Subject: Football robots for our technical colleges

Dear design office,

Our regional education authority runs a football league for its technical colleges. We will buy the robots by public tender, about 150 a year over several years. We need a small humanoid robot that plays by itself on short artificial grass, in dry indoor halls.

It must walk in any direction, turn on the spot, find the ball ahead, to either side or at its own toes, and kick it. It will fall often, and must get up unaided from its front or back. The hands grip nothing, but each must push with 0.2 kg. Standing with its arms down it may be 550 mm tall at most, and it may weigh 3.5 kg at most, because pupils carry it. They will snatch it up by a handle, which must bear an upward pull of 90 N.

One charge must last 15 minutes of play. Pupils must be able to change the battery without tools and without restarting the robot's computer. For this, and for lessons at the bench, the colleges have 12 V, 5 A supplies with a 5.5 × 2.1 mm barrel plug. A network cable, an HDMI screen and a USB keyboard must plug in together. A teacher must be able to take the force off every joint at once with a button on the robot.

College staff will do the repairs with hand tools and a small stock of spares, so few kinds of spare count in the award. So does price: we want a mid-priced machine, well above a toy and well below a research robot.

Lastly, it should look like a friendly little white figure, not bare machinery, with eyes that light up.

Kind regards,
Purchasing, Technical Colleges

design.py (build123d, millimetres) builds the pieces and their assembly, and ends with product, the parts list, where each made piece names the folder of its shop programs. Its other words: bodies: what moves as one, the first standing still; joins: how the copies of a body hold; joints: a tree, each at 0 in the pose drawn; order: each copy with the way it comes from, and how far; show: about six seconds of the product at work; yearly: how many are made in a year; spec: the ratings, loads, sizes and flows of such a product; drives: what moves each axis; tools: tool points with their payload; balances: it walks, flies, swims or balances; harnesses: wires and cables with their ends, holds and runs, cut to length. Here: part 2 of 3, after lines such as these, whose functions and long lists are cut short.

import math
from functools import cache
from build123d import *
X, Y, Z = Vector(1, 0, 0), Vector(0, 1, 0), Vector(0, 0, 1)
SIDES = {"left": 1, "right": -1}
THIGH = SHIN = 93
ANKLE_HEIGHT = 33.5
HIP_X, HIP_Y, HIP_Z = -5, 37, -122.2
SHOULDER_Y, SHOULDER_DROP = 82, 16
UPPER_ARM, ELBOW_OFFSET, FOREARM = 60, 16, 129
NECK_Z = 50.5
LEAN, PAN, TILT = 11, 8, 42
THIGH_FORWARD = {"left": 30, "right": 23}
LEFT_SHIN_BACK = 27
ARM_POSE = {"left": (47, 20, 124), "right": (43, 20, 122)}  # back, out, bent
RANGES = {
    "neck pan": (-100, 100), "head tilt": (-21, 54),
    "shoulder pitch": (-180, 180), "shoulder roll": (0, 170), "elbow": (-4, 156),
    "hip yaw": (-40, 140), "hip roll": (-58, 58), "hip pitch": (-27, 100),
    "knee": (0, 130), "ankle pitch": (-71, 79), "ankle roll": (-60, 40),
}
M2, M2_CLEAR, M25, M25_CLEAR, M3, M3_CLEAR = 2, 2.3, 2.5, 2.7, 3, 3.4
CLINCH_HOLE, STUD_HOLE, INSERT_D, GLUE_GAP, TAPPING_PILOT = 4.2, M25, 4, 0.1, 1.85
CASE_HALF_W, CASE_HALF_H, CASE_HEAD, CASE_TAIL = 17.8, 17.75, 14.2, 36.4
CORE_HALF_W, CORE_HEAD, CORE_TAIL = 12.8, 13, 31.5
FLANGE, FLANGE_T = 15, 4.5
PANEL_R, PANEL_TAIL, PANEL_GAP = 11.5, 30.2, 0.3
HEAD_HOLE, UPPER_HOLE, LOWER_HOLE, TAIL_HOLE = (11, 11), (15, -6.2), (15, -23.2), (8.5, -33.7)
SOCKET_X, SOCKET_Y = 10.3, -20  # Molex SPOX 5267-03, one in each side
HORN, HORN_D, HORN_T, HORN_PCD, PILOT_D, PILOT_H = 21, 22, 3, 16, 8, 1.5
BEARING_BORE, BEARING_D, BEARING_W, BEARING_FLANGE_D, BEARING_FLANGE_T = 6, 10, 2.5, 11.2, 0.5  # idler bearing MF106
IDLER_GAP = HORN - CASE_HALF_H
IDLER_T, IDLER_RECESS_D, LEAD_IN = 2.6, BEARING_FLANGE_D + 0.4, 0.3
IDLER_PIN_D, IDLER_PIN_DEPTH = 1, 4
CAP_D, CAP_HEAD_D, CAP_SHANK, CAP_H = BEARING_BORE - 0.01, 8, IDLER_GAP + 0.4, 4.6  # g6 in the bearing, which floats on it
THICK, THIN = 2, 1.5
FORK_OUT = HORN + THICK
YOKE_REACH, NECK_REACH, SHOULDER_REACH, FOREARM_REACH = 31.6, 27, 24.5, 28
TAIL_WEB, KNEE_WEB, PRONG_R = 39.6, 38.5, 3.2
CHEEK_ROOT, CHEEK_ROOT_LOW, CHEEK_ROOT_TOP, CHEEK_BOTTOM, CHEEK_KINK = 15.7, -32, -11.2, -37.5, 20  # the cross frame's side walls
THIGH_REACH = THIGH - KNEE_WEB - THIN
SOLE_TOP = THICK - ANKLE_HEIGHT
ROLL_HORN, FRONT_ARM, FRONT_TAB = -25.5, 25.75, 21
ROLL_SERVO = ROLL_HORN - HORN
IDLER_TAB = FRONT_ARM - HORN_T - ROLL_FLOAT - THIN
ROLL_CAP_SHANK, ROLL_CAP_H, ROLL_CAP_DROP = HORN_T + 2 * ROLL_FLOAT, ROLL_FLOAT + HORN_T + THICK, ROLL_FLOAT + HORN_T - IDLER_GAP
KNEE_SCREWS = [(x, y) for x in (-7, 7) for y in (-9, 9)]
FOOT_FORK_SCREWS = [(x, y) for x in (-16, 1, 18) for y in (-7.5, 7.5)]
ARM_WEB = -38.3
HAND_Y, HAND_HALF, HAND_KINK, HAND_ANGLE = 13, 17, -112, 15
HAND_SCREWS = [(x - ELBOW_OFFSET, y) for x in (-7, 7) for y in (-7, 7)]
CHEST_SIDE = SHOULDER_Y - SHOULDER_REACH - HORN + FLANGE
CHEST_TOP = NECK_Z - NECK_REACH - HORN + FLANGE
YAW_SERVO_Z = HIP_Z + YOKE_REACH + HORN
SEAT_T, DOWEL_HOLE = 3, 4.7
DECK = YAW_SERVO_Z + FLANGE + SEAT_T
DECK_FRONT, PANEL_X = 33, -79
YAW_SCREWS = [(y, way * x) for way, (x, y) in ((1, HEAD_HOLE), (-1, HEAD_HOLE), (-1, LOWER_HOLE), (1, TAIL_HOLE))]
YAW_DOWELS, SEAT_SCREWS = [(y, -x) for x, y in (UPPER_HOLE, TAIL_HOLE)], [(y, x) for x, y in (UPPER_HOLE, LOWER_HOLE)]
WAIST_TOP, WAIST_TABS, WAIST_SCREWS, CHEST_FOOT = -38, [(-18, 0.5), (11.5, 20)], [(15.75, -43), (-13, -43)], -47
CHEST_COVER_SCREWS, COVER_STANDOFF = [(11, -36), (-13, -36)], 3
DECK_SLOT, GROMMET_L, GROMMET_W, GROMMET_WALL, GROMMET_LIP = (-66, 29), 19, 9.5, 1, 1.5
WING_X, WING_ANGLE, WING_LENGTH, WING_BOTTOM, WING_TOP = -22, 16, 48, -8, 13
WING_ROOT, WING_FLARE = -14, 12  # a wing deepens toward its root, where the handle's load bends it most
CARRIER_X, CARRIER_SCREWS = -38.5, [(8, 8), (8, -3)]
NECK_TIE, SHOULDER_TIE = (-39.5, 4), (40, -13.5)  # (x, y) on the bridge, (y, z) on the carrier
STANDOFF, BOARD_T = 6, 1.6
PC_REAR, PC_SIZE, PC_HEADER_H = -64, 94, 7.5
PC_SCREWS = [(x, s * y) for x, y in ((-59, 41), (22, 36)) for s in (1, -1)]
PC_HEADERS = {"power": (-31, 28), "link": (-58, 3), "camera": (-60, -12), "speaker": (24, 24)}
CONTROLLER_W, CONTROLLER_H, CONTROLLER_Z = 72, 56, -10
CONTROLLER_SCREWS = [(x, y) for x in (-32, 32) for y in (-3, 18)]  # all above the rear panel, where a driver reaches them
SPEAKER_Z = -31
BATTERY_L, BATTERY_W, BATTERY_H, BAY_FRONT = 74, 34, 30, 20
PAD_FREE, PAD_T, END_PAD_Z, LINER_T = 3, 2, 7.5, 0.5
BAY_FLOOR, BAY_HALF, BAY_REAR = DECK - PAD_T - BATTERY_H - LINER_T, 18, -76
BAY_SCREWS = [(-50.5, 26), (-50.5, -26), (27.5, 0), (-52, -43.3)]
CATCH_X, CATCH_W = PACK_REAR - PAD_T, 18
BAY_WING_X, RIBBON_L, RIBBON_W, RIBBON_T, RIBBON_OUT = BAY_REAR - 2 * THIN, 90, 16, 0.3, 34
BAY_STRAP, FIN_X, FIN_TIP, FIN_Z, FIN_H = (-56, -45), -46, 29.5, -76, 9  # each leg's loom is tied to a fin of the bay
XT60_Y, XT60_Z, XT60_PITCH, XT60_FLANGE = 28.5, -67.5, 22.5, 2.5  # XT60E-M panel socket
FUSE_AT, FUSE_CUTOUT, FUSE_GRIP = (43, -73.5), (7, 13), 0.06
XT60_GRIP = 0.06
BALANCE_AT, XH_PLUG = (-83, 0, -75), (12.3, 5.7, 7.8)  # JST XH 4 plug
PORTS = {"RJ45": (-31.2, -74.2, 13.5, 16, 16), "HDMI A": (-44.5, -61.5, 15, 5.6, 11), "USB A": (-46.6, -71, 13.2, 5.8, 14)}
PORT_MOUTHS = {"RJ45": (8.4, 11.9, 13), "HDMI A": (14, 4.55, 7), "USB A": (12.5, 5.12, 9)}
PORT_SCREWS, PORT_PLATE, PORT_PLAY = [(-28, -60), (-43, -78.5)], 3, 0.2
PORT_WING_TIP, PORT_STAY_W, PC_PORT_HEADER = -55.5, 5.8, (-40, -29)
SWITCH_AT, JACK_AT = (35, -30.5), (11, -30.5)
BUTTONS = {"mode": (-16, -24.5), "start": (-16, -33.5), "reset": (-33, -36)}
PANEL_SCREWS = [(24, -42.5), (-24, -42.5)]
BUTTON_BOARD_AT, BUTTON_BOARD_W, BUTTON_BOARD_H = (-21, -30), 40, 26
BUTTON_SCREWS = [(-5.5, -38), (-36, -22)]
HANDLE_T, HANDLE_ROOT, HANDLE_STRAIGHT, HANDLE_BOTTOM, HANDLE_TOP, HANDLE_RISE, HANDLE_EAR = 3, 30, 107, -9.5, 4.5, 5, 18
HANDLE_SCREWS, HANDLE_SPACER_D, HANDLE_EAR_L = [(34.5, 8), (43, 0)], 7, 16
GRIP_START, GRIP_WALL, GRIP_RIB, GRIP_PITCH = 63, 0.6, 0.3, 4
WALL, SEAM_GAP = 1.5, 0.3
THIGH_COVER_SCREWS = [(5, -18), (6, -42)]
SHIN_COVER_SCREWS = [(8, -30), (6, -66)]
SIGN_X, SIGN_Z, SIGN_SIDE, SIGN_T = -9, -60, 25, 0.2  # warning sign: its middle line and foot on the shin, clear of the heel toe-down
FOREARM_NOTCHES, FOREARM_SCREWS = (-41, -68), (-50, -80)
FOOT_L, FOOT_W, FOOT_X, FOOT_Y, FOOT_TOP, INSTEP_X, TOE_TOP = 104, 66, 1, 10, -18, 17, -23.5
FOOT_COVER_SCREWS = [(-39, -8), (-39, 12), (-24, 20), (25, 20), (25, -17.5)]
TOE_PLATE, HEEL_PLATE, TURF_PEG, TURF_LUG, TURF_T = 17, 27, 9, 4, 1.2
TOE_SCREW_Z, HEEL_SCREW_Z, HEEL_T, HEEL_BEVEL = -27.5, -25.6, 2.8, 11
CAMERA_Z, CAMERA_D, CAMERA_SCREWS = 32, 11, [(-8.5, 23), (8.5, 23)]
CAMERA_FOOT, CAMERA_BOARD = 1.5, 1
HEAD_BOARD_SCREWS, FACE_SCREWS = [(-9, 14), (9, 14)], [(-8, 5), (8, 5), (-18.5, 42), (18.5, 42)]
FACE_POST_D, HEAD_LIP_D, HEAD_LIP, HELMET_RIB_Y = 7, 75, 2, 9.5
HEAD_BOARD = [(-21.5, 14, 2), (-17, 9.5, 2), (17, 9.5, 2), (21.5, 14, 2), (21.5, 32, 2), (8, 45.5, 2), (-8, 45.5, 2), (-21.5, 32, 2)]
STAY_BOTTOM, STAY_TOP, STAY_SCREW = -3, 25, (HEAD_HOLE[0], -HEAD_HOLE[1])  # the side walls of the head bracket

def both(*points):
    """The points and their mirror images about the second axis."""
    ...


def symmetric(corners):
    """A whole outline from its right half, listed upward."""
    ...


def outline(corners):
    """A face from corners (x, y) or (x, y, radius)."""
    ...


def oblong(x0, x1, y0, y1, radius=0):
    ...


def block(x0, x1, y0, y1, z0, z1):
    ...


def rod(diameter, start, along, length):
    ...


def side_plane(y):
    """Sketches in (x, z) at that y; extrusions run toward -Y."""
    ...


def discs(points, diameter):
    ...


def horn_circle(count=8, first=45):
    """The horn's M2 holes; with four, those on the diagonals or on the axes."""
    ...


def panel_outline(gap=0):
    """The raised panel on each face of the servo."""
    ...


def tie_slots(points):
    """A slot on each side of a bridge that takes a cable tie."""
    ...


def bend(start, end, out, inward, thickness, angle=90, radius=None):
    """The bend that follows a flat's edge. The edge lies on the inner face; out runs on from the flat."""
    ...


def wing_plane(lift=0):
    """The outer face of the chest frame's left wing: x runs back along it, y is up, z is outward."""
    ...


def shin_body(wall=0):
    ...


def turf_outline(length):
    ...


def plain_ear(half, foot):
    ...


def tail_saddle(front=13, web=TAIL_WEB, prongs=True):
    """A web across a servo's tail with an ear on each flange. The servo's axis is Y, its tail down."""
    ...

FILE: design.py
def make_cross_frame():
    """Ties a pitch servo and a roll servo into the block of a hip or an ankle. Its two cheeks carry the roll torque on edge:
    each is bent past square round the roll servo's panel, and kinked back to lie on the pitch servo's flange."""
    rear, turn = ROLL_SERVO + FLANGE + THICK, math.radians(CHEEK_KINK)
    inner, outer, notch = PANEL_R + PANEL_GAP, FLANGE + PRONG_R, -PANEL_TAIL - PANEL_GAP
    top, tip, relief = LOWER_HOLE[1] + PRONG_R, UPPER_HOLE[1] + PRONG_R, CHEEK_ROOT - THICK / 2
    onward, outward = Vector(math.cos(turn), -math.sin(turn)), Vector(math.sin(turn), math.cos(turn))
    root = Vector(rear + THICK, CHEEK_ROOT) + outward * THICK
    slant = (root.Y - FLANGE - 2 * THICK * (1 - math.cos(turn))) / math.sin(turn)
    kink = root + onward * slant + outward * THICK
    start = kink.X + THICK * math.sin(turn)
    with BuildPart() as part:
        add(bend((rear, CHEEK_ROOT, CHEEK_ROOT_LOW), (rear, CHEEK_ROOT, CHEEK_ROOT_TOP), Y, X, THICK, 90 + CHEEK_KINK))
        with BuildSketch(Plane(root, onward, -outward)):
            add(outline([(0, CHEEK_ROOT_LOW), (slant, CHEEK_BOTTOM), (slant, top), (slant / 2, top, 3), (slant / 2, CHEEK_ROOT_TOP, 1), (0, CHEEK_ROOT_TOP)]))
        extrude(amount=-THICK)
        add(bend(kink + Z * CHEEK_BOTTOM, kink + Z * top, onward, outward, THICK, CHEEK_KINK))
        with BuildSketch(side_plane(FLANGE + THICK)):
            add(outline([(start, CHEEK_BOTTOM), (12, CHEEK_BOTTOM, 3), (outer, -29, 2), (outer, top, PRONG_R - 0.1), (inner, top, PRONG_R - 0.1),
                         (inner, notch, 5), (-inner, notch, 5), (-inner, top, PRONG_R - 0.1), (start, top)]))
            add(discs(both(TAIL_HOLE, LOWER_HOLE), M25_CLEAR), mode=Mode.SUBTRACT)
        extrude(amount=THICK)
        mirror(about=Plane.XZ)
        with BuildSketch(Plane.YZ.offset(rear)):
            add(outline(symmetric([(12, CHEEK_BOTTOM, 3), (CHEEK_ROOT, CHEEK_ROOT_LOW), (CHEEK_ROOT, CHEEK_ROOT_TOP), (relief, CHEEK_ROOT_TOP, 0.95),
                                   (relief, CHEEK_ROOT_TOP + THICK, 0.95), (outer, CHEEK_ROOT_TOP + THICK, 2),
                                   (outer, tip, PRONG_R - 0.1), (inner, tip, PRONG_R - 0.1), (inner, notch, 5)])))
            add(discs(both(TAIL_HOLE, UPPER_HOLE), M25_CLEAR), mode=Mode.SUBTRACT)
        extrude(amount=-THICK)
    return part.part


def make_idler_bracket():
    """Straddles the front of a pitch servo, clear of its socket, and carries the roll idler."""
    edge, root, low = FLANGE - THIN, IDLER_TAB - THIN, UPPER_HOLE[1] - PRONG_R
    with BuildPart() as part:
        with BuildSketch(side_plane(-FLANGE)):
            add(outline([(root, low), (root, CASE_HEAD), (HEAD_HOLE[0] - 4, CASE_HEAD, 2), (HEAD_HOLE[0] - 4, low)]))
            add([panel_outline(PANEL_GAP), *discs([HEAD_HOLE, UPPER_HOLE], M25_CLEAR)], mode=Mode.SUBTRACT)
        extrude(amount=THIN)
        add(bend((IDLER_TAB, -edge, low), (IDLER_TAB, -edge, CASE_HEAD), -Y, -X, THIN))
        mirror(about=Plane.XZ)
        with BuildSketch(Plane.YZ.offset(IDLER_TAB)):
            add(oblong(-edge, edge, low, CASE_HEAD))
            Circle(CLINCH_HOLE / 2, mode=Mode.SUBTRACT)
        extrude(amount=THIN)
    return part.part


def make_head_bracket():
    """Its front carries camera and lamp board, and the face by a screw at each corner. Two stays make a channel of the front,
    and hold its lower end to the servo, so that it bears a fall on the face."""
    edge, root, stay = FLANGE - THIN, TAIL_WEB - THIN, FRONT_TAB - THIN
    outer, top = (v + FACE_POST_D / 2 for v in FACE_SCREWS[-1])
    heel, foot = (v - 3.5 for v in STAY_SCREW)
    with BuildPart() as part:
        with BuildSketch(side_plane(-FLANGE)):
            add(outline([(heel, foot, 3), (14, foot, 3), (stay, STAY_BOTTOM), (stay, STAY_TOP), (heel, STAY_TOP)]))
            add([panel_outline(PANEL_GAP).rotate(Axis.Z, 180), *discs([STAY_SCREW], M25_CLEAR + 0.3)], mode=Mode.SUBTRACT)
        extrude(amount=THIN)
        add(bend((FRONT_TAB, -edge, STAY_BOTTOM), (FRONT_TAB, -edge, STAY_TOP), -Y, -X, THIN))
        mirror(about=Plane.XZ)
        add(tail_saddle(front=stay, prongs=False).mirror(Plane.XY))
        add(bend((stay, -edge, TAIL_WEB), (stay, edge, TAIL_WEB), X, -Z, THIN))
        with BuildSketch(Plane.YZ.offset(FRONT_TAB)):
            add(outline(symmetric([(edge, STAY_BOTTOM), (edge, STAY_TOP + THICK, THIN), (outer, STAY_TOP + THICK, 3), (outer, top, 3), (FLANGE, top, 3),
                                   (FLANGE, root - 1, 0.7), (edge, root - 1, 0.7), (edge, root)])))
            add(discs(CAMERA_SCREWS + HEAD_BOARD_SCREWS, CLINCH_HOLE) + discs(FACE_SCREWS, M2_CLEAR + 0.1), mode=Mode.SUBTRACT)
        extrude(amount=THIN)
        with BuildSketch(Plane((0, 0, TAIL_WEB), Y, Z)):
            add(tie_slots([(0, 7)]))
        extrude(amount=THIN, mode=Mode.SUBTRACT)
    return part.part


def make_upper_arm_link():
    """Two ears go up to the roll servo's tail, two down to the side of the elbow servo."""
    edge, under = FLANGE - THIN, ARM_WEB - THIN
    elbow_holes = [(ELBOW_OFFSET + y, x - UPPER_ARM) for x, y in (UPPER_HOLE, LOWER_HOLE)]
    with BuildPart() as part:
        with BuildSketch(Plane.XY.offset(ARM_WEB)):
            add([oblong(-edge, edge, -12, 12), oblong(-11, 13, -edge, edge)])
            add(oblong(-8, 4, -9, 9, 3), mode=Mode.SUBTRACT)
        extrude(amount=-THIN)
        for s in (1, -1):
            add(bend((s * edge, -12, ARM_WEB), (s * edge, 12, ARM_WEB), X * s, Z, THIN))
            add(bend((-11, s * edge, under), (13, s * edge, under), Y * s, -Z, THIN))
        with BuildSketch(Plane.YZ.offset(FLANGE), Plane.YZ.offset(-FLANGE - THIN)):
            add(plain_ear(12, ARM_WEB + THIN))
        extrude(amount=THIN)
        with BuildSketch(side_plane(-FLANGE), side_plane(FLANGE + THIN)):
            tip = PANEL_R + PANEL_GAP - UPPER_ARM
            add(outline([(-11, tip, 1.5), (13, tip, 1.5), (13, under - THIN), (-11, under - THIN)]))
            add(discs(elbow_holes, M25_CLEAR), mode=Mode.SUBTRACT)
        extrude(amount=THIN)
    return part.part


def make_hand():
    """The blade inside the forearm cover; the robot pushes itself up on the bent tip."""
    x0, x1, under = -ELBOW_OFFSET - HAND_HALF, HAND_HALF - ELBOW_OFFSET, -FOREARM_REACH - THICK
    turn = math.radians(HAND_ANGLE)
    outward = Vector(0, math.cos(turn), -math.sin(turn))
    root = Vector(0, HAND_Y - THICK, HAND_KINK) + outward * THICK
    with BuildPart() as part:
        with BuildSketch(Plane.XY.offset(under)):
            add(outline([(x0, -14, 2), (x1, -14, 2), (x1, HAND_Y - THICK), (x0, HAND_Y - THICK)]))
            add(discs(HAND_SCREWS, M25_CLEAR), mode=Mode.SUBTRACT)
        extrude(amount=THICK)
        add(bend((x0, HAND_Y - THICK, under), (x1, HAND_Y - THICK, under), Y, -Z, THICK))
        with BuildSketch(side_plane(HAND_Y + THICK)):
            add(oblong(x0, x1, HAND_KINK, under - THICK))
            add(discs([(-ELBOW_OFFSET, z) for z in FOREARM_SCREWS], M2_CLEAR + 0.1), mode=Mode.SUBTRACT)
            with Locations([(-ELBOW_OFFSET, z - 15) for z in FOREARM_SCREWS]):
                RectangleRounded(14, 20, 5, mode=Mode.SUBTRACT)
        extrude(amount=THICK)
        add(bend((x0, HAND_Y, HAND_KINK), (x1, HAND_Y, HAND_KINK), -Z, -Y, THICK, HAND_ANGLE))
        with BuildSketch(Plane(root, X, outward)):
            tip = (FOREARM + root.Z) / math.cos(turn)
            add(outline([(x0, 0), (x1, 0), (x1, tip, 4), (x0, tip, 4)]))
        extrude(amount=THICK)
    return part.part


def make_sole():
    """Runs on under the toe and heel plates. Turned over, it serves the other foot."""
    with BuildPart() as part:
        with BuildSketch(Plane.XY.offset(-THICK / 2)):
            with Locations((FOOT_X, FOOT_Y)):
                Rectangle(FOOT_L, FOOT_W)
            for k, length in ((1, TOE_PLATE), (-1, HEEL_PLATE)):
                with Locations((FOOT_X + k * FOOT_L / 2, FOOT_Y)):
                    add(turf_outline(k * length))
            add(discs(FOOT_FORK_SCREWS + FOOT_COVER_SCREWS, M2), mode=Mode.SUBTRACT)
        extrude(amount=THICK)
    return part.part


def make_idler():
    """The ring that a fork's far arm is screwed to. z = 0 is the back of a servo in that fork, clear of the ring even in the narrowest fork.
    The bearing's flange lies in its recess, under the arm. It is carried in, and clocked to the fork's holes, on a pin in its rim."""
    with BuildPart() as part:
        with BuildSketch(Plane.XY.offset(IDLER_GAP)):
            Circle(HORN_D / 2)
            Circle(BEARING_D / 2, mode=Mode.SUBTRACT)
        extrude(amount=-IDLER_T)
        add(rod(IDLER_RECESS_D, Z * IDLER_GAP, -Z, BEARING_FLANGE_T), mode=Mode.SUBTRACT)
        _, shoulder, face = part.edges().filter_by(GeomType.CIRCLE).group_by(Axis.Z)
        chamfer([shoulder.sort_by(SortBy.RADIUS)[0], face.sort_by(SortBy.RADIUS)[-1]], LEAD_IN)
        add([rod(M2, (x, y, 0), Z, IDLER_GAP) for x, y in horn_circle(4)], mode=Mode.SUBTRACT)
        add(rod(IDLER_PIN_D, (HORN_D / 2, 0, IDLER_GAP - IDLER_T / 2), -X, IDLER_PIN_DEPTH), mode=Mode.SUBTRACT)
    return part.part


def idler_cap(shank, height):
    """Goes in from outside: its shank picks up the bearing, its head centres the idler in the fork's hole."""
    with BuildPart() as part:
        add(rod(CAP_HEAD_D, Z * shank, Z, height - shank))
        chamfer(part.edges().group_by(Axis.Z)[0], LEAD_IN)
        add(rod(CAP_D, (0, 0, 0), Z, shank))
        chamfer(part.edges().group_by(Axis.Z)[0], LEAD_IN)
        Hole(M25_CLEAR / 2)
    return part.part


def make_idler_cap():
    return idler_cap(CAP_SHANK, CAP_H)


def make_roll_idler_cap():
    return idler_cap(ROLL_CAP_SHANK, ROLL_CAP_H)


# ---- Torso frames
def make_chest_frame():
    """A bridge over the neck and shoulder servos, with two wings for the board carrier and the handle."""
    edge, top = CHEST_SIDE - THIN, CHEST_TOP - THIN
    with BuildPart() as part:
        with BuildSketch(side_plane(CHEST_SIDE + THIN)):
            add(outline([(-19, CHEST_FOOT, 2), (19.5, CHEST_FOOT, 2), (19, 3, 6), (8, 14), (8, top), (-19, top),
                         (-19, WING_TOP, 2.5), (WING_X, WING_TOP), (WING_X, WING_ROOT), (-19, WING_ROOT, 2.5)]))
            add(panel_outline(PANEL_GAP), mode=Mode.SUBTRACT)
            add(discs(both(UPPER_HOLE, LOWER_HOLE) + WAIST_SCREWS, M25_CLEAR) + discs(CHEST_COVER_SCREWS, CLINCH_HOLE), mode=Mode.SUBTRACT)
        extrude(amount=THIN)
        add(bend((WING_X, CHEST_SIDE, WING_ROOT), (WING_X, CHEST_SIDE, WING_TOP), -X, -Y, THIN, WING_ANGLE))
        with BuildSketch(wing_plane()):
            add(outline([(0, WING_ROOT), (WING_FLARE, WING_BOTTOM, 10), (WING_LENGTH, WING_BOTTOM, 3), (WING_LENGTH, WING_TOP, 5), (0, WING_TOP)]))
            add(discs(HANDLE_SCREWS, CLINCH_HOLE) + discs(CARRIER_SCREWS, M25_CLEAR), mode=Mode.SUBTRACT)
        extrude(amount=-THIN)
        add(bend((-19, edge, CHEST_TOP), (8, edge, CHEST_TOP), Y, -Z, THIN))
        mirror(about=Plane.XZ)
        with BuildSketch(Plane(Z * CHEST_TOP, -Y, Z)):
            add(outline(symmetric([(10, NECK_TIE[0] - 4, 2), (19, -29, 4), (19, -19, 2), (edge, -19), (edge, 8), (20, 8, 3), (11, 14.5, 3)])))
            add(panel_outline(PANEL_GAP), mode=Mode.SUBTRACT)
            add(discs(both(UPPER_HOLE, LOWER_HOLE), M25_CLEAR) + tie_slots(both(NECK_TIE[::-1])), mode=Mode.SUBTRACT)
        extrude(amount=THIN)
    return part.part


def make_pelvis_frame():
    """The deck that legs and battery hang from and the computer stands on; its rear flange is the switch panel."""
    top, edge, rear, front = DECK + THICK, CHEST_SIDE - 2 * THICK, PANEL_X + 2 * THICK, DECK_FRONT - THICK
    foot, x0, x1, tip = top + THICK, WAIST_TABS[0][1], WAIST_TABS[1][0], CHEST_SIDE
    lug = [(x0, edge), (x0, edge - 2, 0.9), (x0 + 2, edge - 2, 0.9), (x0 + 2, tip, 3), (x1 - 2, tip, 3), (x1 - 2, edge - 2, 0.9), (x1, edge - 2, 0.9), (x1, edge)]
    with BuildPart() as part:
        with BuildSketch(Plane.XY.offset(DECK)):
            half = [(rear, 43), (rear + 3, 43), (rear + 17, edge + 1.5, 2), (-24, edge + 1.5, 2), (-21, edge), *lug,
                    (WAIST_TABS[1][1] + 2, edge), (front - 2, 38, 3), (front - 2, 15), (front, 15)]
            add(outline([*half, *((c[0], -c[1], *c[2:]) for c in reversed(half))]))
            for holes, diameter in ((YAW_SCREWS, M25_CLEAR), (YAW_DOWELS, DOWEL_HOLE)):
                add(discs([(HIP_X + x, s * (HIP_Y + y)) for x, y in holes for s in (1, -1)], diameter), mode=Mode.SUBTRACT)
            add(discs(PC_SCREWS, CLINCH_HOLE) + discs(BAY_SCREWS, M2), mode=Mode.SUBTRACT)
            with Locations([(DECK_SLOT[0], s * DECK_SLOT[1]) for s in (1, -1)]):
                SlotOverall(GROMMET_L, GROMMET_W, rotation=90, mode=Mode.SUBTRACT)
            add([oblong(-22, -2, s * 28, s * 41, 4) for s in (1, -1)], mode=Mode.SUBTRACT)
        extrude(amount=THICK)
        add([bend((a, s * edge, top), (b, s * edge, top), Y * s, Z, THICK) for a, b in WAIST_TABS for s in (1, -1)])
        with BuildSketch(side_plane(CHEST_SIDE), side_plane(THICK - CHEST_SIDE)):
            add([outline([(a, foot), (b, foot), (b, WAIST_TOP, 2), (a, WAIST_TOP, 2)]) for a, b in WAIST_TABS])
            add(discs(WAIST_SCREWS, CLINCH_HOLE), mode=Mode.SUBTRACT)
        extrude(amount=THICK)
        add(bend((front, -15, top), (front, 15, top), X, Z, THICK))
        with BuildSketch(Plane.YZ.offset(DECK_FRONT)):
            add(outline(symmetric([(15, foot), (15, SPEAKER_Z + 15, 14)])))
            add(discs([(0, SPEAKER_Z)], 14.4), mode=Mode.SUBTRACT)
        extrude(amount=THICK)
        add(bend((rear, -43, top), (rear, 43, top), -X, Z, THICK))
        with BuildSketch(Plane.YZ.offset(PANEL_X)):
            add(outline(symmetric([(43, foot), (43, -17, 3)])))
            with Locations(SWITCH_AT):
                Rectangle(8.7, 13.7, mode=Mode.SUBTRACT)  # KCD11 rocker switch
            add(discs([JACK_AT], 8.2) + discs(BUTTONS.values(), 5), mode=Mode.SUBTRACT)
            add(discs(PANEL_SCREWS, M2) + discs(BUTTON_SCREWS, CLINCH_HOLE), mode=Mode.SUBTRACT)
        extrude(amount=THICK)
    return part.part


def make_board_carrier():
    """Spans the wings and carries the sub-controller."""
    wing, turn = wing_plane(-3 * THIN), math.radians(WING_ANGLE)
    along = (wing.origin.X - CARRIER_X - THIN) / math.cos(turn)
    edge = wing.from_local_coords((along, 0)).Y
    with BuildPart() as part:
        with BuildSketch(wing_plane(-THIN)):
            add(outline([(3, WING_BOTTOM, 2), (along, WING_BOTTOM), (along, WING_TOP), (3, WING_TOP, 2)]))
            add(discs(CARRIER_SCREWS, CLINCH_HOLE), mode=Mode.SUBTRACT)
        extrude(amount=-THIN)
        add(bend((CARRIER_X, edge, WING_BOTTOM), (CARRIER_X, edge, WING_TOP), Y, X, THIN, 90 - WING_ANGLE))
        mirror(about=Plane.XZ)
        with BuildSketch(Plane.YZ.offset(CARRIER_X)):
            low = SHOULDER_TIE[1] - 5.5
            add(outline(symmetric([(edge, low, 2), (edge, WING_TOP)])))
            add(discs([(y, z + CONTROLLER_Z) for y, z in CONTROLLER_SCREWS], CLINCH_HOLE), mode=Mode.SUBTRACT)
            add(oblong(-25, 25, low + 8, WING_TOP - 10, 5), mode=Mode.SUBTRACT)
        extrude(amount=-THIN)
        with BuildSketch(Plane(X * CARRIER_X, Z, -X)):
            add(tie_slots([tie[::-1] for tie in both(SHOULDER_TIE)]))
        extrude(amount=THIN, mode=Mode.SUBTRACT)
    return part.part


def make_battery_bay():
    """Its left wall ends in a wing that turns the pack's socket and its fuse to the rear, beside the pack's way out.
    The right wing holds the computer's ports; a stay to the deck takes the push of their plugs."""
    low, high, top, root = BAY_FLOOR + THIN, DECK - 2 * THIN, DECK - 0.5, BAY_HALF + 2 * THIN
    rear, tip, (stay_x, stay_y) = BAY_REAR + 3, FUSE_AT[0] + FUSE_CUTOUT[0], BAY_SCREWS[-1]
    near, far = stay_y + PORT_STAY_W / 2, stay_y - PORT_STAY_W / 2
    (x0, x1), fin, fin_low, fin_high = BAY_STRAP, FIN_X - THIN, FIN_Z - FIN_H / 2, FIN_Z + FIN_H / 2
    with BuildPart() as part:
        with BuildSketch(Plane.XY.offset(BAY_FLOOR)):
            add(oblong(BAY_REAR, BAY_FRONT - THIN, THIN - BAY_HALF, BAY_HALF - THIN))
            add([oblong(-45, 8, -8, 8, 6), *discs([(CATCH_X - CATCH_W / 2, 0)], M3_CLEAR)], mode=Mode.SUBTRACT)
        extrude(amount=-THIN)
        for s in (1, -1):
            inside, outside = s * (BAY_HALF - THIN), s * (BAY_HALF + THIN)
            add(bend((rear, inside, BAY_FLOOR), (fin, inside, BAY_FLOOR), Y * s, Z, THIN))
            with BuildSketch(side_plane(s * BAY_HALF)):
                add(outline([(BAY_REAR, low), (fin, low), (fin, high - 8, 3), (x1, high - 4, 3), (x1, high), (x0, high), (x0, high - 2, 1), (rear + 2, high - 2, 2),
                             (rear - 1, top), (BAY_REAR, top)]))
            extrude(amount=-s * THIN)
            add(bend((x0, outside, high), (x1, outside, high), Z, Y * s, THIN))
            add(bend((BAY_REAR, outside, low), (BAY_REAR, outside, top), -X, Y * s, THIN))
            add(bend((fin, outside, fin_low), (fin, outside, fin_high), X, Y * s, THIN))
            with BuildSketch(Plane.YZ.offset(FIN_X)):
                add(outline([(s * root, fin_low), (s * FIN_TIP, fin_low, 1.5), (s * FIN_TIP, fin_high, 1.5), (s * root, fin_high)]))
                with Locations((s * (FIN_TIP - 4), FIN_Z)):
                    RectangleRounded(2, 4, 0.5, mode=Mode.SUBTRACT)
            extrude(amount=THIN)
        with BuildSketch(Plane.YZ.offset(BAY_WING_X)):
            add(outline([(-root, low), (-root - 2, low - 1.5, 2), (-46, low - 1.5, 3), (PORT_WING_TIP, -75.5, 3), (PORT_WING_TIP, high - 0.8, 3),
                         (far, high - 0.8, 0.7), (far, high), (near, high), (near, high - 0.8, 0.7), (near + 3, high - 0.8, 1), (near + 6, top, 2), (-root, top)]))
            for y, z, width, height, _ in PORTS.values():
                with Locations((y, z)):
                    Rectangle(width + 2 * PORT_PLAY, height + 2 * PORT_PLAY, mode=Mode.SUBTRACT)
            add(discs(PORT_SCREWS, M25_CLEAR), mode=Mode.SUBTRACT)
        extrude(amount=THIN)
        add(bend((BAY_WING_X + THIN, far, high), (BAY_WING_X + THIN, near, high), Z, X, THIN))
        with BuildSketch(Plane.YZ.offset(BAY_WING_X)):
            add(outline([(root, low), (tip, low, 2), (tip, FUSE_AT[1] + 10, 3), (XT60_Y + 6, top, 3), (root, top)]))
            add(oblong(XT60_Y - 4.3, XT60_Y + 4.3, XT60_Z - 7.9, XT60_Z + 7.9, 1), mode=Mode.SUBTRACT)
            add(discs([(XT60_Y, XT60_Z + k * XT60_PITCH / 2) for k in (1, -1)], STUD_HOLE), mode=Mode.SUBTRACT)
            with Locations(FUSE_AT):
                Rectangle(FUSE_CUTOUT[0] + 0.2, FUSE_CUTOUT[1] + 0.2, mode=Mode.SUBTRACT)
        extrude(amount=THIN)
        add(bend((BAY_FRONT - THIN, THIN - BAY_HALF, BAY_FLOOR), (BAY_FRONT - THIN, BAY_HALF - THIN, BAY_FLOOR), X, Z, THIN))
        with BuildSketch(Plane.YZ.offset(BAY_FRONT)):
            add(outline(symmetric([(BAY_HALF - THIN, low), (BAY_HALF - THIN, low + 10, 3), (8, high - 6, 3), (8, high)])))
        extrude(amount=THIN)
        add(bend((BAY_FRONT + THIN, -8, high), (BAY_FRONT + THIN, 8, high), Z, X, THIN))
        with BuildSketch(Plane.XY.offset(DECK)):
            root = BAY_FRONT + 2 * THIN
            add(outline([(root, -8), (root + 8, -8, 2), (root + 8, 8, 2), (root, 8)]))
            root = BAY_HALF + 2 * THIN
            add([outline([(x0, s * root), (x1, s * root), (x1, s * (root + 8.5), 2), (x0, s * (root + 8.5), 2)]) for s in (1, -1)])
            add(outline([(BAY_REAR, far), (stay_x + 3.5, far, 2), (stay_x + 3.5, near, 2), (BAY_REAR, near)]))
            add(discs(BAY_SCREWS, M2_CLEAR + 0.1), mode=Mode.SUBTRACT)
        extrude(amount=-THIN)
    return part.part


def make_battery_catch():
    """Shuts the bay. The origin is under its screw."""
    root = CATCH_W / 2 - 2 * THIN
    with BuildPart() as part:
        with BuildSketch():
            add(outline([(-CATCH_W / 2, -10, 3), (root, -10), (root, 10), (-CATCH_W / 2, 10, 3)]))
            Circle(CLINCH_HOLE / 2, mode=Mode.SUBTRACT)
        extrude(amount=THIN)
        add(bend((root, -10, THIN), (root, 10, THIN), X, Z, THIN))
        with BuildSketch(Plane.YZ.offset(root + THIN)):
            add(outline(symmetric([(10, 2 * THIN), (10, 12, 2)])))
        extrude(amount=THIN)
    return part.part


def make_battery_liner():
    """Folded film that keeps the pack off the bay's floor and straps."""
    edge, start, end = BAY_HALF - THIN, CATCH_X + 1, -42
    with BuildPart() as part:
        add(bend((start, edge, LINER_T), (end, edge, LINER_T), Y, Z, LINER_T, radius=THIN - LINER_T))
        with BuildSketch(side_plane(BAY_HALF)):
            add(outline([(start, THIN), (end, THIN), (end, BATTERY_H, 2), (start, BATTERY_H, 2)]))
        extrude(amount=LINER_T)
        mirror(about=Plane.XZ)
        with BuildSketch():
            add(oblong(start, BAY_FRONT - THIN, -edge, edge))
        extrude(amount=LINER_T)
    return part.part


def make_handle():
    inner = wing_plane(WALL)
    start = inner.from_local_coords((HANDLE_STRAIGHT, 0))
    radius = start.Y / math.cos(math.radians(WING_ANGLE))
    with BuildPart() as part:
        with BuildSketch(inner):
            add(outline([(HANDLE_ROOT, HANDLE_BOTTOM + HANDLE_RISE, 6), (HANDLE_STRAIGHT, HANDLE_BOTTOM), (HANDLE_STRAIGHT, HANDLE_TOP),
                         (HANDLE_ROOT + HANDLE_EAR_L, HANDLE_TOP + HANDLE_RISE, 4), (HANDLE_ROOT + 10, HANDLE_EAR, 3), (HANDLE_ROOT, HANDLE_EAR, 3)]))
            add(discs(HANDLE_SCREWS, M3_CLEAR), mode=Mode.SUBTRACT)
        extrude(amount=HANDLE_T)
        mirror(about=Plane.XZ)
        add(bend(start + Z * HANDLE_BOTTOM, start + Z * HANDLE_TOP, inner.x_dir, -inner.z_dir, HANDLE_T, 180 - 2 * WING_ANGLE, radius))
    return part.part


def make_hip_seat():
    """Lies between a hip yaw servo's flange and the deck, and pilots on the servo's raised panel."""
    with BuildPart() as part:
        with BuildSketch():
            add(outline(symmetric([(12, -38, 3), (CASE_HALF_W, -28, 3), (CASE_HALF_W, 6, 4), (13, 15.5, 3)])))
            add([panel_outline(PANEL_GAP / 2), *discs(FLANGE_HOLES, M25_CLEAR)], mode=Mode.SUBTRACT)
        extrude(amount=SEAT_T)
    return part.part


def make_pull_ribbon():
    """Stuck along the pack's right side; its end stands out of the bay"""
    with BuildPart() as part:
        with BuildSketch():
            add(oblong(-RIBBON_OUT, RIBBON_L - RIBBON_OUT, -RIBBON_W / 2, RIBBON_W / 2, 5))
        extrude(amount=RIBBON_T)
    return part.part


def make_handle_spacer():
    """Stands in the back cover's wall, so that the handle's screws clamp metal only."""
    with BuildPart() as part:
        add(rod(HANDLE_SPACER_D, (0, 0, 0), Z, WALL))
        Hole(M3_CLEAR / 2)
    return part.part


def pad(length, width):
    """Soft polyurethane foam with a PET facing, drawn free: the pack squeezes it by a third, at 20 kPa."""
    with BuildPart() as part:
        with BuildSketch():
            RectangleRounded(length, width, 2)
        extrude(amount=PAD_FREE)
    return part.part


def make_battery_pad():
    return pad(40, 8)


def make_end_pad():
    return pad(18, 8)


# ---- Circuit boards, bare
def board(shape, holes):
    with BuildPart() as part:
        with BuildSketch():
            add(shape)
            add(holes, mode=Mode.SUBTRACT)
        extrude(amount=BOARD_T)
    return part.part


def on_button_board(y, z):
    return BUTTON_BOARD_AT[0] - y, z - BUTTON_BOARD_AT[1]


def make_controller_board():
    x, y = CONTROLLER_W / 2, CONTROLLER_H / 2
    return board(outline(symmetric([(x, -y, 7), (x, y, 2)])), discs(CONTROLLER_SCREWS, M25_CLEAR))


def make_button_board():
    shape = oblong(-BUTTON_BOARD_W / 2, BUTTON_BOARD_W / 2, -BUTTON_BOARD_H / 2, BUTTON_BOARD_H / 2, 2)
    return board(shape, discs([on_button_board(*screw) for screw in BUTTON_SCREWS], M25_CLEAR))


def make_head_board():
    return board(outline(HEAD_BOARD), discs(HEAD_BOARD_SCREWS, M25_CLEAR) + discs([(0, CAMERA_Z)], CAMERA_D + 1))


# ---- Bought units, their outsides
FLANGE_HOLES = both(HEAD_HOLE, UPPER_HOLE, LOWER_HOLE, TAIL_HOLE)

def make_servo_case():
    """Holds the coreless motor, the 193:1 spur train, the magnetic encoder and the driver."""
    with BuildPart() as part:
        with BuildSketch(Plane.XY.offset(FLANGE)):
            add(outline(symmetric([(11.8, -CASE_TAIL, 3), (CASE_HALF_W, -28, 3), (CASE_HALF_W, 5.2, 4), (12.4, CASE_HEAD, 3)])))
        extrude(amount=-FLANGE_T)
        with BuildSketch(Plane.XY.offset(FLANGE)):
            add(panel_outline())
        extrude(amount=CASE_HALF_H - FLANGE)
        chamfer(part.edges().group_by(Axis.Z)[-1], 0.8)
        add([rod(3.6, (x, y, CASE_HALF_H), -Z, 1.2) for x, y in both((7, -25.5))], mode=Mode.SUBTRACT)
        mirror(about=Plane.XY)
        with BuildSketch():
            add(outline(symmetric([(CORE_HALF_W, -CORE_TAIL, 3), (CORE_HALF_W, CORE_HEAD, 5)])))
        extrude(amount=FLANGE - 1, both=True)
        for s in (1, -1):
            add([rod(M25, (x, y, s * FLANGE), Z * -s, FLANGE_T + 1) for x, y in FLANGE_HOLES], mode=Mode.SUBTRACT)
            add(block(s * SOCKET_X, s * 14, SOCKET_Y - 6, SOCKET_Y + 6, -3.5, 3.5), mode=Mode.SUBTRACT)
        add(rod(6.1, Z * CASE_HALF_H, -Z, 6), mode=Mode.SUBTRACT)
        add(rod(M25, Z * -CASE_HALF_H, Z, 6), mode=Mode.SUBTRACT)
    return part.part


def make_servo_horn():
    with BuildPart() as part:
        add(rod(HORN_D, Z * HORN, -Z, HORN_T))
        add(rod(PILOT_D, Z * HORN, Z, PILOT_H))
        chamfer(part.edges().group_by(Axis.Z)[-1], LEAD_IN)
        add(rod(6, Z * HORN, -Z, 9))
        add([rod(M2, (x, y, HORN), -Z, HORN_T) for x, y in horn_circle()], mode=Mode.SUBTRACT)
        with BuildSketch(Plane.XY.offset(HORN + PILOT_H)):
            RegularPolygon(1, 6, major_radius=False)
        extrude(amount=-1.3, mode=Mode.SUBTRACT)
    return part.part


def ring(bore, diameter, low, high):
    with BuildPart() as part:
        with BuildSketch(Plane.XY.offset(low)):
            Circle(diameter / 2)
            Circle(bore / 2, mode=Mode.SUBTRACT)
        extrude(amount=high - low)
    return part.part


def make_bearing_outer_ring():
    with BuildPart() as part:
        add([ring(7.5, diameter, IDLER_GAP - width, IDLER_GAP) for diameter, width in ((BEARING_D, BEARING_W), (BEARING_FLANGE_D, BEARING_FLANGE_T))])
    return part.part


def make_screw(thread, length, head, height, key, domed=False):
    with BuildPart() as part:
        with BuildSketch(Plane.XZ):
            crown = [(head / 2, 0.2 if key else 0.7), (head * 0.3, height, height)] if domed else [(head / 2, height, 0.25)]
            add(outline([(0, -length), (thread * 0.38, -length), (thread / 2, 0.12 * thread - length), (thread / 2, 0), (head / 2, 0), *crown, (0, height)]))
        revolve(axis=Axis.Z)
        with BuildSketch(Plane.XY.offset(height)):
            if key:
                RegularPolygon(key / 2, 6, major_radius=False)
            else:
                Rectangle(head / 2, 0.5)
                Rectangle(0.5, head / 2)
        extrude(amount=-height * 0.55, mode=Mode.SUBTRACT)
    return part.part


def make_sunk_screw(thread, length, head, key):
    with BuildPart() as part:
        with BuildSketch(Plane.XZ):
            add(outline([(0, -length), (thread * 0.4, -length), (thread / 2, 0.1 * thread - length), (thread / 2, (thread - head) / 2), (head / 2, 0), (0, 0)]))
        revolve(axis=Axis.Z)
        with BuildSketch():
            RegularPolygon(key / 2, 6, major_radius=False)
        extrude(amount=-0.8, mode=Mode.SUBTRACT)
    return part.part


def make_thumb_screw():
    with BuildPart() as part:
        add(rod(12, (0, 0, 0), Z, 2.5))
        chamfer(part.edges().filter_by(GeomType.CIRCLE), LEAD_IN)
        add(rod(M3, (0, 0, 0), -Z, 5))
    return part.part


def make_clinch_nut(thread):
    with BuildPart() as part:
        add([ring(thread, CLINCH_HOLE, -0.9, 0), ring(thread, 6.3, 0, 1.5)])
    return part.part


def make_computer():
    """Single-board computer with its cooler and headers. z = 0 is the board's underside."""
    half, front = PC_SIZE / 2, PC_REAR + PC_SIZE
    with BuildPart() as part:
        with BuildSketch():
            add(outline([(PC_REAR, -half, 2), (front, -half, 12), (front, half, 12), (PC_REAR, half, 2)]))
            add(discs(PC_SCREWS, M25_CLEAR), mode=Mode.SUBTRACT)
        extrude(amount=BOARD_T)
        add([block(-22, 16, -42, 42, BOARD_T, 6), block(-28, 18, -17, 17, BOARD_T, 15)])
        add([block(-28, 18, y - 1, y + 1, 7, 15) for y in range(-14, 15, 4)], mode=Mode.SUBTRACT)
        add(block(-20, 10, -15, 15, 15, 21))
        add(ring(12, 28, 16, 21).moved(Pos(-5, 0)), mode=Mode.SUBTRACT)
        x, y = PC_PORT_HEADER
        add(block(x, x + 6, y - 10, y + 10, BOARD_T, 6.6))
        add([block(x - 2.5, x + 2.5, y - 6, y + 6, BOARD_T, PC_HEADER_H) for x, y in PC_HEADERS.values()])
    return part.part


def make_port_block():
    """The computer's network, video and USB sockets, moulded into one block on a lead. x = 0 is the face that lies on the panel."""
    with BuildPart() as part:
        with BuildSketch(Plane.YZ):
            add(outline([(-23, -82.5, 1), (-23, -56, 1), (-54.5, -56, 1), (-54.5, -75, 2), (-46, -82.5, 2)]))
            add(discs(PORT_SCREWS, M25), mode=Mode.SUBTRACT)
        extrude(amount=PORT_PLATE)
        for kind, (y, z, width, height, depth) in PORTS.items():
            for (across, high, deep), mode in (((width, height, depth), Mode.ADD), (PORT_MOUTHS[kind], Mode.SUBTRACT)):
                with BuildSketch(Plane((-THICK, y, z), Y, X)):
                    Rectangle(across, high)
                extrude(amount=deep, mode=mode)
    return part.part


def make_camera():
    """USB board camera, looking along X from its two feet."""
    with BuildPart() as part:
        with BuildSketch(Plane.YZ.offset(CAMERA_FOOT)):
            add(oblong(-12, 12, CAMERA_Z - 12.5, CAMERA_Z + 15, 3))
        extrude(amount=CAMERA_BOARD)
        add([rod(4.6, (0, y, z), X, CAMERA_FOOT) for y, z in CAMERA_SCREWS])
        add([rod(CAMERA_D, (2, 0, CAMERA_Z), X, 11), rod(CAMERA_D - 3, (2, 0, CAMERA_Z), X, 17)])
        add(rod(5, (18.5, 0, CAMERA_Z), X, 1), mode=Mode.SUBTRACT)
        add(block(-2, CAMERA_FOOT, -4.5, 4.5, CAMERA_Z + 10.5, CAMERA_Z + 14.5))
        add([rod(M25_CLEAR, (0, y, z), X, 4) for y, z in CAMERA_SCREWS], mode=Mode.SUBTRACT)
    return part.part


def make_speaker():
    with BuildPart() as part:
        with BuildSketch(Plane.XZ):
            add(outline([(0, -3), (7, -3), (7, 0), (14, 0), (14, 3), (12.5, 3), (5, 1.5), (0, 2.2)]))
        revolve(axis=Axis.Z)
    return part.part


def make_battery():
    with BuildPart() as part:
        Box(BATTERY_L, BATTERY_W, BATTERY_H, align=(Align.MAX, Align.CENTER, Align.MIN))
        fillet(part.edges(), 2.5)
    return part.part


def make_battery_socket():
    with BuildPart() as part:
        with BuildSketch():
            RectangleRounded(XT60_PITCH + 6, 10, 3)
            add(discs(both((XT60_PITCH / 2, 0)), M25_CLEAR), mode=Mode.SUBTRACT)
        extrude(amount=-XT60_FLANGE)
        add(block(-8, 8, -4.3, 4.3, -10, 0))
        add(block(-6.8, 6.8, -3.3, 3.3, -7, 0), mode=Mode.SUBTRACT)
    return part.part


def make_battery_plug():
    with BuildPart() as part:
        with BuildSketch():
            RectangleRounded(15.4, 8.2, 1.5)
        extrude(amount=12)
        add(block(-6.8, 6.8, -3.3 - XT60_GRIP / 2, 3.3 + XT60_GRIP / 2, -7, 0))
    return part.part


def make_fuse_holder():
    """Snaps into a panel; takes a mini blade fuse to ISO 8820-3."""
    half_w, half_l = (size / 2 for size in FUSE_CUTOUT)
    with BuildPart() as part:
        add([block(-half_l, half_l, -half_w, half_w, -11, 0), block(-half_l - 1, half_l + 1, -half_w - 1, half_w + 1, 0, 1),
             block(-half_l - 0.45, half_l + 0.45, -2, 2, -3.5, -THIN)])
        add([block(s * 2.65, s * 5.45, -0.4, 0.4, -7, 1) for s in (1, -1)], mode=Mode.SUBTRACT)
    return part.part


def make_fuse():
    with BuildPart() as part:
        add([block(-5.45, 5.45, -1.5, 1.5, 1, 8), block(-5.45, 5.45, -1.9, 1.9, 8, 9.7)])
        add([block(s * 2.65, s * 5.45, -0.4 - FUSE_GRIP / 2, 0.4 + FUSE_GRIP / 2, -6.5, 1) for s in (1, -1)])
    return part.part


def make_warning_sign():
    """A printed triangle of film, drawn as it lies on the left shin cover's outer face."""
    with BuildPart() as part:
        with BuildSketch(Plane.XZ):
            add(outline([(SIGN_X - SIGN_SIDE / 2, SIGN_Z, 1.5), (SIGN_X + SIGN_SIDE / 2, SIGN_Z, 1.5), (SIGN_X, SIGN_Z + SIGN_SIDE * math.sqrt(0.75), 1.5)]))
        extrude(amount=-40)
        add(shin_body(-SIGN_T), mode=Mode.INTERSECT)
        add(shin_body(), mode=Mode.SUBTRACT)
    return part.part


def make_grommet():
    with BuildPart() as part:
        for z, height, wider in ((-GROMMET_LIP, GROMMET_LIP, 2 * GROMMET_LIP), (0, THICK, 0), (THICK, GROMMET_LIP, 2 * GROMMET_LIP)):
            with BuildSketch(Plane.XY.offset(z)):
                SlotOverall(GROMMET_L + wider, GROMMET_W + wider, rotation=90)
                SlotOverall(GROMMET_L - 2 * GROMMET_WALL, GROMMET_W - 2 * GROMMET_WALL, rotation=90, mode=Mode.SUBTRACT)
            extrude(amount=height)
    return part.part


def make_handle_grip():
    """A ribbed sleeve, drawn as it lies on the handle."""
    inner = wing_plane(WALL)
    start, turn = inner.from_local_coords((HANDLE_STRAIGHT, 0)), 90 - WING_ANGLE
    radius = start.Y / math.cos(math.radians(WING_ANGLE))
    centre, count = Axis(start - inner.z_dir * radius, Z), round(radius * math.radians(turn) / GRIP_PITCH)

    def section(wall, along=HANDLE_STRAIGHT):
        ahead, straight = HANDLE_STRAIGHT - along, HANDLE_STRAIGHT - HANDLE_ROOT
        low, high = HANDLE_BOTTOM + HANDLE_RISE * ahead / straight, HANDLE_TOP + HANDLE_RISE * ahead / (straight - HANDLE_EAR_L)
        return Plane(start - inner.x_dir * ahead, -inner.z_dir, inner.x_dir) * oblong(-HANDLE_T - wall, wall, low - wall, high + wall, wall)

    def straight(wall, first, last):
        return Solid.make_loft([section(wall, along).outer_wire() for along in (first, last)], ruled=True)

    rib = GRIP_WALL + GRIP_RIB
    with BuildPart() as part:
        add([straight(rib, u + GRIP_PITCH / 4, u + GRIP_PITCH * 3 / 4) for u in range(GRIP_START, HANDLE_STRAIGHT, GRIP_PITCH)])
        add([Solid.revolve(section(rib), turn / count / 2, centre).rotate(centre, (k + 0.25) * turn / count) for k in range(count)])
        for wall, mode in ((GRIP_WALL, Mode.ADD), (0, Mode.SUBTRACT)):
            add([straight(wall, GRIP_START, HANDLE_STRAIGHT), Solid.revolve(section(wall), turn, centre)], mode=mode)
        mirror(about=Plane.XZ)
    return part.part


def make_balance_plug():
    with BuildPart() as part:
        Box(*XH_PLUG, align=(Align.CENTER, Align.CENTER, Align.MAX))
    return part.part


def make_main_switch():
    with BuildPart() as part:
        add([block(-6.75, 6.75, -4.25, 4.25, -11, 0), block(-7.5, 7.5, -5, 5, 0, 1.5), block(-7.2, 7.2, -2, 2, -4, -THICK)])
        with BuildSketch(Plane.XZ):
            add(outline([(-5.5, 1), (5.5, 1), (5.5, 4), (0, 2.4), (-5.5, 2)]))
        extrude(amount=3.2, both=True)
    return part.part


def make_power_inlet():
    with BuildPart() as part:
        add([rod(10, (0, 0, 0), Z, 2), rod(8, (0, 0, 0), -Z, 8), rod(6.5, (0, 0, 0), -Z, 13)])
        add(ring(2, 5.6, -7, 2), mode=Mode.SUBTRACT)
    return part.part


def make_nut(thread, flats, height):
    with BuildPart() as part:
        with BuildSketch():
            RegularPolygon(flats / 2, 6, major_radius=False)
            Circle(thread / 2, mode=Mode.SUBTRACT)
        extrude(amount=height)
    return part.part


def place(origin, z=Z, x=None):
    z = Vector(z)
    return Plane(origin, x or (Y if abs(z.X) > 0.9 else X), z).location


def point(frame, *where):
    return [round(v, 3) for v in (frame * Pos(*where)).position]


def way(frame, *along):
    return [round(v, 5) for v in (frame * Pos(*along)).position - frame.position]


def cos(degrees):
    return math.cos(math.radians(degrees))


LEG_HEIGHT = THIGH * cos(THIGH_FORWARD["left"]) + SHIN * cos(LEFT_SHIN_BACK)
TORSO = Pos(0, 0, ANKLE_HEIGHT + LEG_HEIGHT) * Rot(Z=180) * Rot(Y=LEAN) * Pos(-HIP_X, 0, -HIP_Z)
LINKS, JOINTS, POSE = {"torso": TORSO}, [], {}


def hinge(side, kind, on, moves, at, axis, angle):
    name, moves = f"{side} {kind}".strip(), f"{side} {moves}".strip()
    on = on if on in LINKS else f"{side} {on}"
    LINKS[moves], POSE[name] = LINKS[on] * Pos(at) * Rot(*(axis * angle)), angle
    JOINTS.append({"name": name, "type": "hinge", "on": on, "moves": moves, "at": point(LINKS[on], at), "axis": way(LINKS[on], axis),
                   "range": [round(end - angle, 2) for end in RANGES[kind]]})


hinge("", "neck pan", "torso", "neck", Z * NECK_Z, Z, PAN)
hinge("", "head tilt", "neck", "head", Z * 0, Y, TILT)
for side, s in SIDES.items():
    back, out, bent = ARM_POSE[side]
    hinge(side, "shoulder pitch", "torso", "shoulder", Y * s * SHOULDER_Y, Y, back)
    hinge(side, "shoulder roll", "shoulder", "upper arm", Z * -SHOULDER_DROP, X * s, out)
    hinge(side, "elbow", "upper arm", "forearm", Vector(ELBOW_OFFSET, 0, -UPPER_ARM), -Y, bent)
    forward = THIGH_FORWARD[side]
    shin_back = math.degrees(math.acos((LEG_HEIGHT - THIGH * cos(forward)) / SHIN))
    hinge(side, "hip yaw", "torso", "hip yoke", Vector(HIP_X, s * HIP_Y, HIP_Z), Z * s, 0)
    hinge(side, "hip roll", "hip yoke", "hip block", Z * 0, X * s, 0)
    hinge(side, "hip pitch", "hip block", "thigh", Z * 0, -Y, forward + LEAN)
    hinge(side, "knee", "thigh", "shin", Z * -THIGH, Y, forward + shin_back)
    hinge(side, "ankle pitch", "shin", "ankle block", Z * -SHIN, -Y, shin_back)
    hinge(side, "ankle roll", "ankle block", "foot", Z * 0, X * s, 0)

# ---- Where each copy stands, and the order in which they go together
PLACES, BODIES, JOINS, SERVOS = {}, {link: [] for link in LINKS}, [], {}


def put(piece, link, at=Location()):
    """Notes a copy at a place in its link's frame, and gives its name."""
    PLACES.setdefault(piece, []).append(LINKS[link] * at)
    BODIES[link].append(f"{piece}-{len(PLACES[piece])}")
    return BODIES[link][-1]


def step(copies, link, *moves):
    """The moves lead from the copies' place outward, in the link's frame."""
    return {"put": [copies] if isinstance(copies, str) else copies, "path": [way(LINKS[link], move) for move in moves]}


def fit(piece, link, seats, onto=None, join="press", travel=12):
    """Steps for screws and other small parts, each of which comes down its seat's z."""
    batches = {}
    for seat in seats:
        name = put(piece, link, seat)
        batches.setdefault(tuple(way(seat, Z * travel)), []).append(name)
        if onto:
            JOINS.append([name, onto, join])
    return [step(names, link, move) for move, names in batches.items()]


def with_nuts(piece, link, seats, at=Location()):
    """A bracket, and the M2.5 nuts that are clinched into it after anodising."""
    bracket = put(piece, link, at)
    return [{"put": [bracket]}, *fit("Clinch nut M2.5", link, seats, bracket)]


def group(name, steps):
    return {"group": name, "steps": steps}


def servo(joint, case_link, horn_link, centre, horn, tail):
    """Case and horn of a joint's servo. The horn's holes are square to the link that it drives."""
    case = place(centre, horn, horn.cross(tail))
    seen = Plane(LINKS[horn_link].inverse() * LINKS[case_link] * case)
    output = place(seen.origin, seen.z_dir)
    copies = [put("Servo case", case_link, case), put("Servo horn", horn_link, output)]
    SERVOS[joint] = {"copies": copies, "case link": case_link, "case": case, "horn link": horn_link, "horn": output}
    return copies


def case_screws(joint, holes, faces=(1, -1), piece="Case screw", sheet=THIN):
    unit = SERVOS[joint]
    return fit(piece, unit["case link"], [unit["case"] * place((x, y, s * (FLANGE + sheet)), Z * s) for s in faces for x, y in holes])


def horn_screws(joint, count=4, first=45, piece="Horn screw", travel=12):
    unit = SERVOS[joint]
    return fit(piece, unit["horn link"], [unit["horn"] * Pos(x, y, FORK_OUT) for x, y in horn_circle(count, first)], travel=travel)


def idler(joint, entry, seat=place(Z * -CASE_HALF_H, -Z), axle=("Idler cap", "Cap screw", 0, CAP_H)):
    """The idler with its bearing slides in behind the fork's far arm. The cap centres it; the centre screw is tightened last."""
    unit, (cap, screw, drop, height) = SERVOS[joint], axle
    still, turning, fixed, face = unit["case link"], unit["horn link"], unit["case"] * seat, Plane(unit["horn"] * seat)
    moving = place(face.origin, face.z_dir, entry)
    wheel, outer, inner = put("Idler", turning, moving), put("Idler bearing outer ring", turning, moving), put("Idler bearing inner ring", still, fixed)
    JOINS.append([outer, wheel, "press"])
    return [group(f"{joint} idler", [{"put": [wheel]}, step([inner, outer], still, way(fixed, Z * 8))]),
            step(f"@{joint} idler", turning, entry * 45), *fit(cap, still, [fixed * Pos(Z * -drop)]),
            *fit("Horn screw", turning, [moving * Pos(x, y, IDLER_GAP + THICK) for x, y in horn_circle(4)]),
            *fit(screw, still, [fixed * Pos(Z * (height - drop))])]


OFF_PILOT, OFF_PRONGS = PILOT_H + 0.2, 14.8


def cross_block(roll, pitch, link, fork_link, limb_link, s, tail):
    """Builds a hip or ankle block into its fork: roll servo, cross frame, pitch servo with the idler's bracket, front idler."""
    upright, front = place(Z * 0, -tail), (Y * s).cross(tail).X
    steps = [step(servo(roll, link, fork_link, X * ROLL_SERVO, X, tail), link, X * -50), *horn_screws(roll, 4, 0, travel=60),
             step(put("Cross frame", link, upright), link, tail * 60), *case_screws(roll, both(UPPER_HOLE, TAIL_HOLE), [1], sheet=THICK)]
    return [*steps,
            group(f"{pitch} servo", [
                *with_nuts("Idler bracket", link, [place(X * IDLER_TAB, -X)], upright),
                step(servo(pitch, link, limb_link, Z * 0, Y * s, tail), link, X * -20),
                *case_screws(pitch, [(front * x, y) for x, y in (HEAD_HOLE, UPPER_HOLE)], piece="Low case screw")]),
            step(f"@{pitch} servo", link, tail * -OFF_PRONGS, Y * -s * 70), *case_screws(pitch, both(TAIL_HOLE, LOWER_HOLE), piece="Low case screw", sheet=THICK),
            *idler(roll, Y * -s, Pos(Z * (FRONT_ARM - IDLER_GAP - ROLL_SERVO)), ("Roll idler cap", "Deck screw", ROLL_CAP_DROP, ROLL_CAP_H))]


def leg(side, s):
    yoke, hip, thigh, shin, ankle, foot = (f"{side} {link}" for link in ("hip yoke", "hip block", "thigh", "shin", "ankle block", "foot"))
    yaw, hip_pitch, knee, ankle_pitch = (f"{side} {joint}" for joint in ("hip yaw", "hip pitch", "knee", "ankle pitch"))
    outward, knee_at = Y * s * OFF_PILOT, place(Z * -THIGH, -Z, -X)
    ends = [place((FOOT_X + k * FOOT_L / 2, s * FOOT_Y, z), Z, X * k) for k, z in ((1, TOE_SCREW_Z), (-1, HEEL_SCREW_Z))]
    cover = put(f"{side.title()} foot cover", foot)
    return group(f"{side} leg", [
        {"put": servo(yaw, "torso", yoke, (HIP_X, s * HIP_Y, YAW_SERVO_Z), -Z, -X)},
        step(put("Hip yoke", yoke, place(Z * 0, -Z, Y)), yoke, Z * -20), *horn_screws(yaw, 8, piece="Sunk screw"),
        *cross_block(f"{side} hip roll", hip_pitch, hip, yoke, thigh, s, -Z),
        group(thigh, [
            *with_nuts("Thigh fork", thigh, [Pos(x, y, THICK - THIGH_REACH) for x, y in KNEE_SCREWS]), step(put("Knee bracket", thigh, knee_at), thigh, Z * -20),
            *fit("Frame screw", thigh, [knee_at * Pos(x, y, -KNEE_WEB) for x, y in KNEE_SCREWS]),
            step(servo(knee, thigh, shin, Z * -THIGH, Y * s, Z), thigh, Z * -25),
            *case_screws(knee, both(TAIL_HOLE)), *case_screws(knee, both(LOWER_HOLE), piece="Low case screw")]),
        step(f"@{thigh}", thigh, outward, Z * -70), *horn_screws(hip_pitch, 8), *idler(hip_pitch, X),
        step(put("Shin frame", shin), shin, outward, Z * -60), *horn_screws(knee, 8), *idler(knee, X),
        group(foot, [
            {"put": [put("Sole", foot, place(Z * (SOLE_TOP - THICK / 2), Z * s))]}, step(put("Foot fork", foot, place(Z * 0, Z, -Y)), foot, Z * 20),
            *fit("Sunk screw", foot, [Pos(x, y, SOLE_TOP + THICK) for x, y in FOOT_FORK_SCREWS]), step(cover, foot, Z * 50),
            *fit("Sheet screw", foot, [Pos(x, s * y, SOLE_TOP + 2) for x, y in FOOT_COVER_SCREWS]),
            *fit("Insert", foot, [end * place(Z * 0, X) for end in ends], cover, "glue"),
            *(step(put(plate, foot, end), foot, way(end, X * 15)) for plate, end in zip(("Toe plate", "Heel plate"), ends)),
            *fit("Turf screw", foot, [end * place(X * TURF_LUG, X) for end in ends], travel=35),
            *cross_block(f"{side} ankle roll", ankle_pitch, ankle, foot, shin, s, Z)]),
        step(f"@{foot}", shin, -outward, Z * -70), *horn_screws(ankle_pitch, 8), *idler(ankle_pitch, (X + Z).normalized()),
        step(put("Thigh cover", thigh), thigh, Vector(20, 0, 24), X * 70), *cover_screws(thigh, THIGH_COVER_SCREWS),
        step(put(f"{side.title()} shin cover", shin), foot, X * 95), *cover_screws(shin, SHIN_COVER_SCREWS),
        warning_sign(side, s)])


def warning_sign(side, s):
    """Stuck on the shin cover's outer face; on the right it is turned about its own middle line."""
    shin = f"{side} shin"
    sign = put("Warning sign", shin, Pos(X * SIGN_X) * Rot(Z=90 - 90 * s) * Pos(X * -SIGN_X))
    JOINS.append([sign, f"{side.title()} shin cover-1", "glue"])
    return step(sign, shin, Y * s * 12)


def cover_screws(link, screws):
    return fit("Sheet screw", link, [place((x, s * (FORK_OUT + THICK), z), Y * s) for s in (1, -1) for x, z in screws])


def arm(side, s):
    shoulder, upper, fore = (f"{side} {link}" for link in ("shoulder", "upper arm", "forearm"))
    roll, elbow, hand = f"{side} shoulder roll", f"{side} elbow", hand_frame(s)
    return [
        step(put("Shoulder fork", shoulder, place(Z * -SHOULDER_DROP, Y * s, Z)), shoulder, Y * s * 20), *horn_screws(f"{side} shoulder pitch", 8),
        group(f"{side} arm", [
            {"put": servo(roll, upper, shoulder, Z * 0, X, -Z)},
            group(f"{elbow} servo", [  # its lead is plugged first, and the link goes on over it
                {"put": servo(elbow, upper, fore, (ELBOW_OFFSET, 0, -UPPER_ARM), Y * s, -X)}, step(put("Upper arm link", upper), upper, Z * 20),
                *case_screws(elbow, [(s * x, y) for x, y in (UPPER_HOLE, LOWER_HOLE)], piece="Low case screw")]),
            step(f"@{elbow} servo", upper, Z * -20), *case_screws(roll, both(TAIL_HOLE), piece="Low case screw"),
            group(fore, [*with_nuts("Forearm fork", fore, [Pos(x, y, THICK - FOREARM_REACH) for x, y in HAND_SCREWS]), step(put("Hand", fore, hand), fore, Z * -20),
                         *fit("Low case screw", fore, [hand * place((x, y, -FOREARM_REACH - THICK), -Z) for x, y in HAND_SCREWS])]),
            step(f"@{fore}", fore, Y * s * OFF_PILOT, Z * -50), *horn_screws(elbow, 8), *idler(elbow, Z)]),
        step(f"@{side} arm", shoulder, X * -OFF_PILOT, Y * s * 60), *horn_screws(roll), *idler(roll, Y * s)]


def hand_frame(s):
    """Hand and forearm cover serve both arms: on the right they are turned about the forearm's middle line."""
    return Pos(X * -ELBOW_OFFSET) * Rot(Z=90 - 90 * s) * Pos(X * ELBOW_OFFSET)


def on_wings(points, lift, inward=False):
    """Seats on both wings of the chest frame."""
    wing = wing_plane(lift)
    spots, out = [wing.from_local_coords(p) for p in points], wing.z_dir * (-1 if inward else 1)
    return [place((p.X, s * p.Y, p.Z), (out.X, s * out.Y, 0), Z) for s in (1, -1) for p in spots]


CONTROLLER_AT = place((CARRIER_X - STANDOFF, 0, CONTROLLER_Z), -X, -Y)
BUTTON_BOARD_PLACE = place((PANEL_X + STANDOFF + BOARD_T, *BUTTON_BOARD_AT), -X, -Y)
HEAD_BOARD_AT = place(X * (FRONT_TAB + STANDOFF), X, Y)
XT60_AT, FUSE_PLACE = place((BAY_WING_X + THIN, XT60_Y, XT60_Z), -X, Z), place((BAY_WING_X, *FUSE_AT), -X, Z)
PC_Z = DECK + STANDOFF
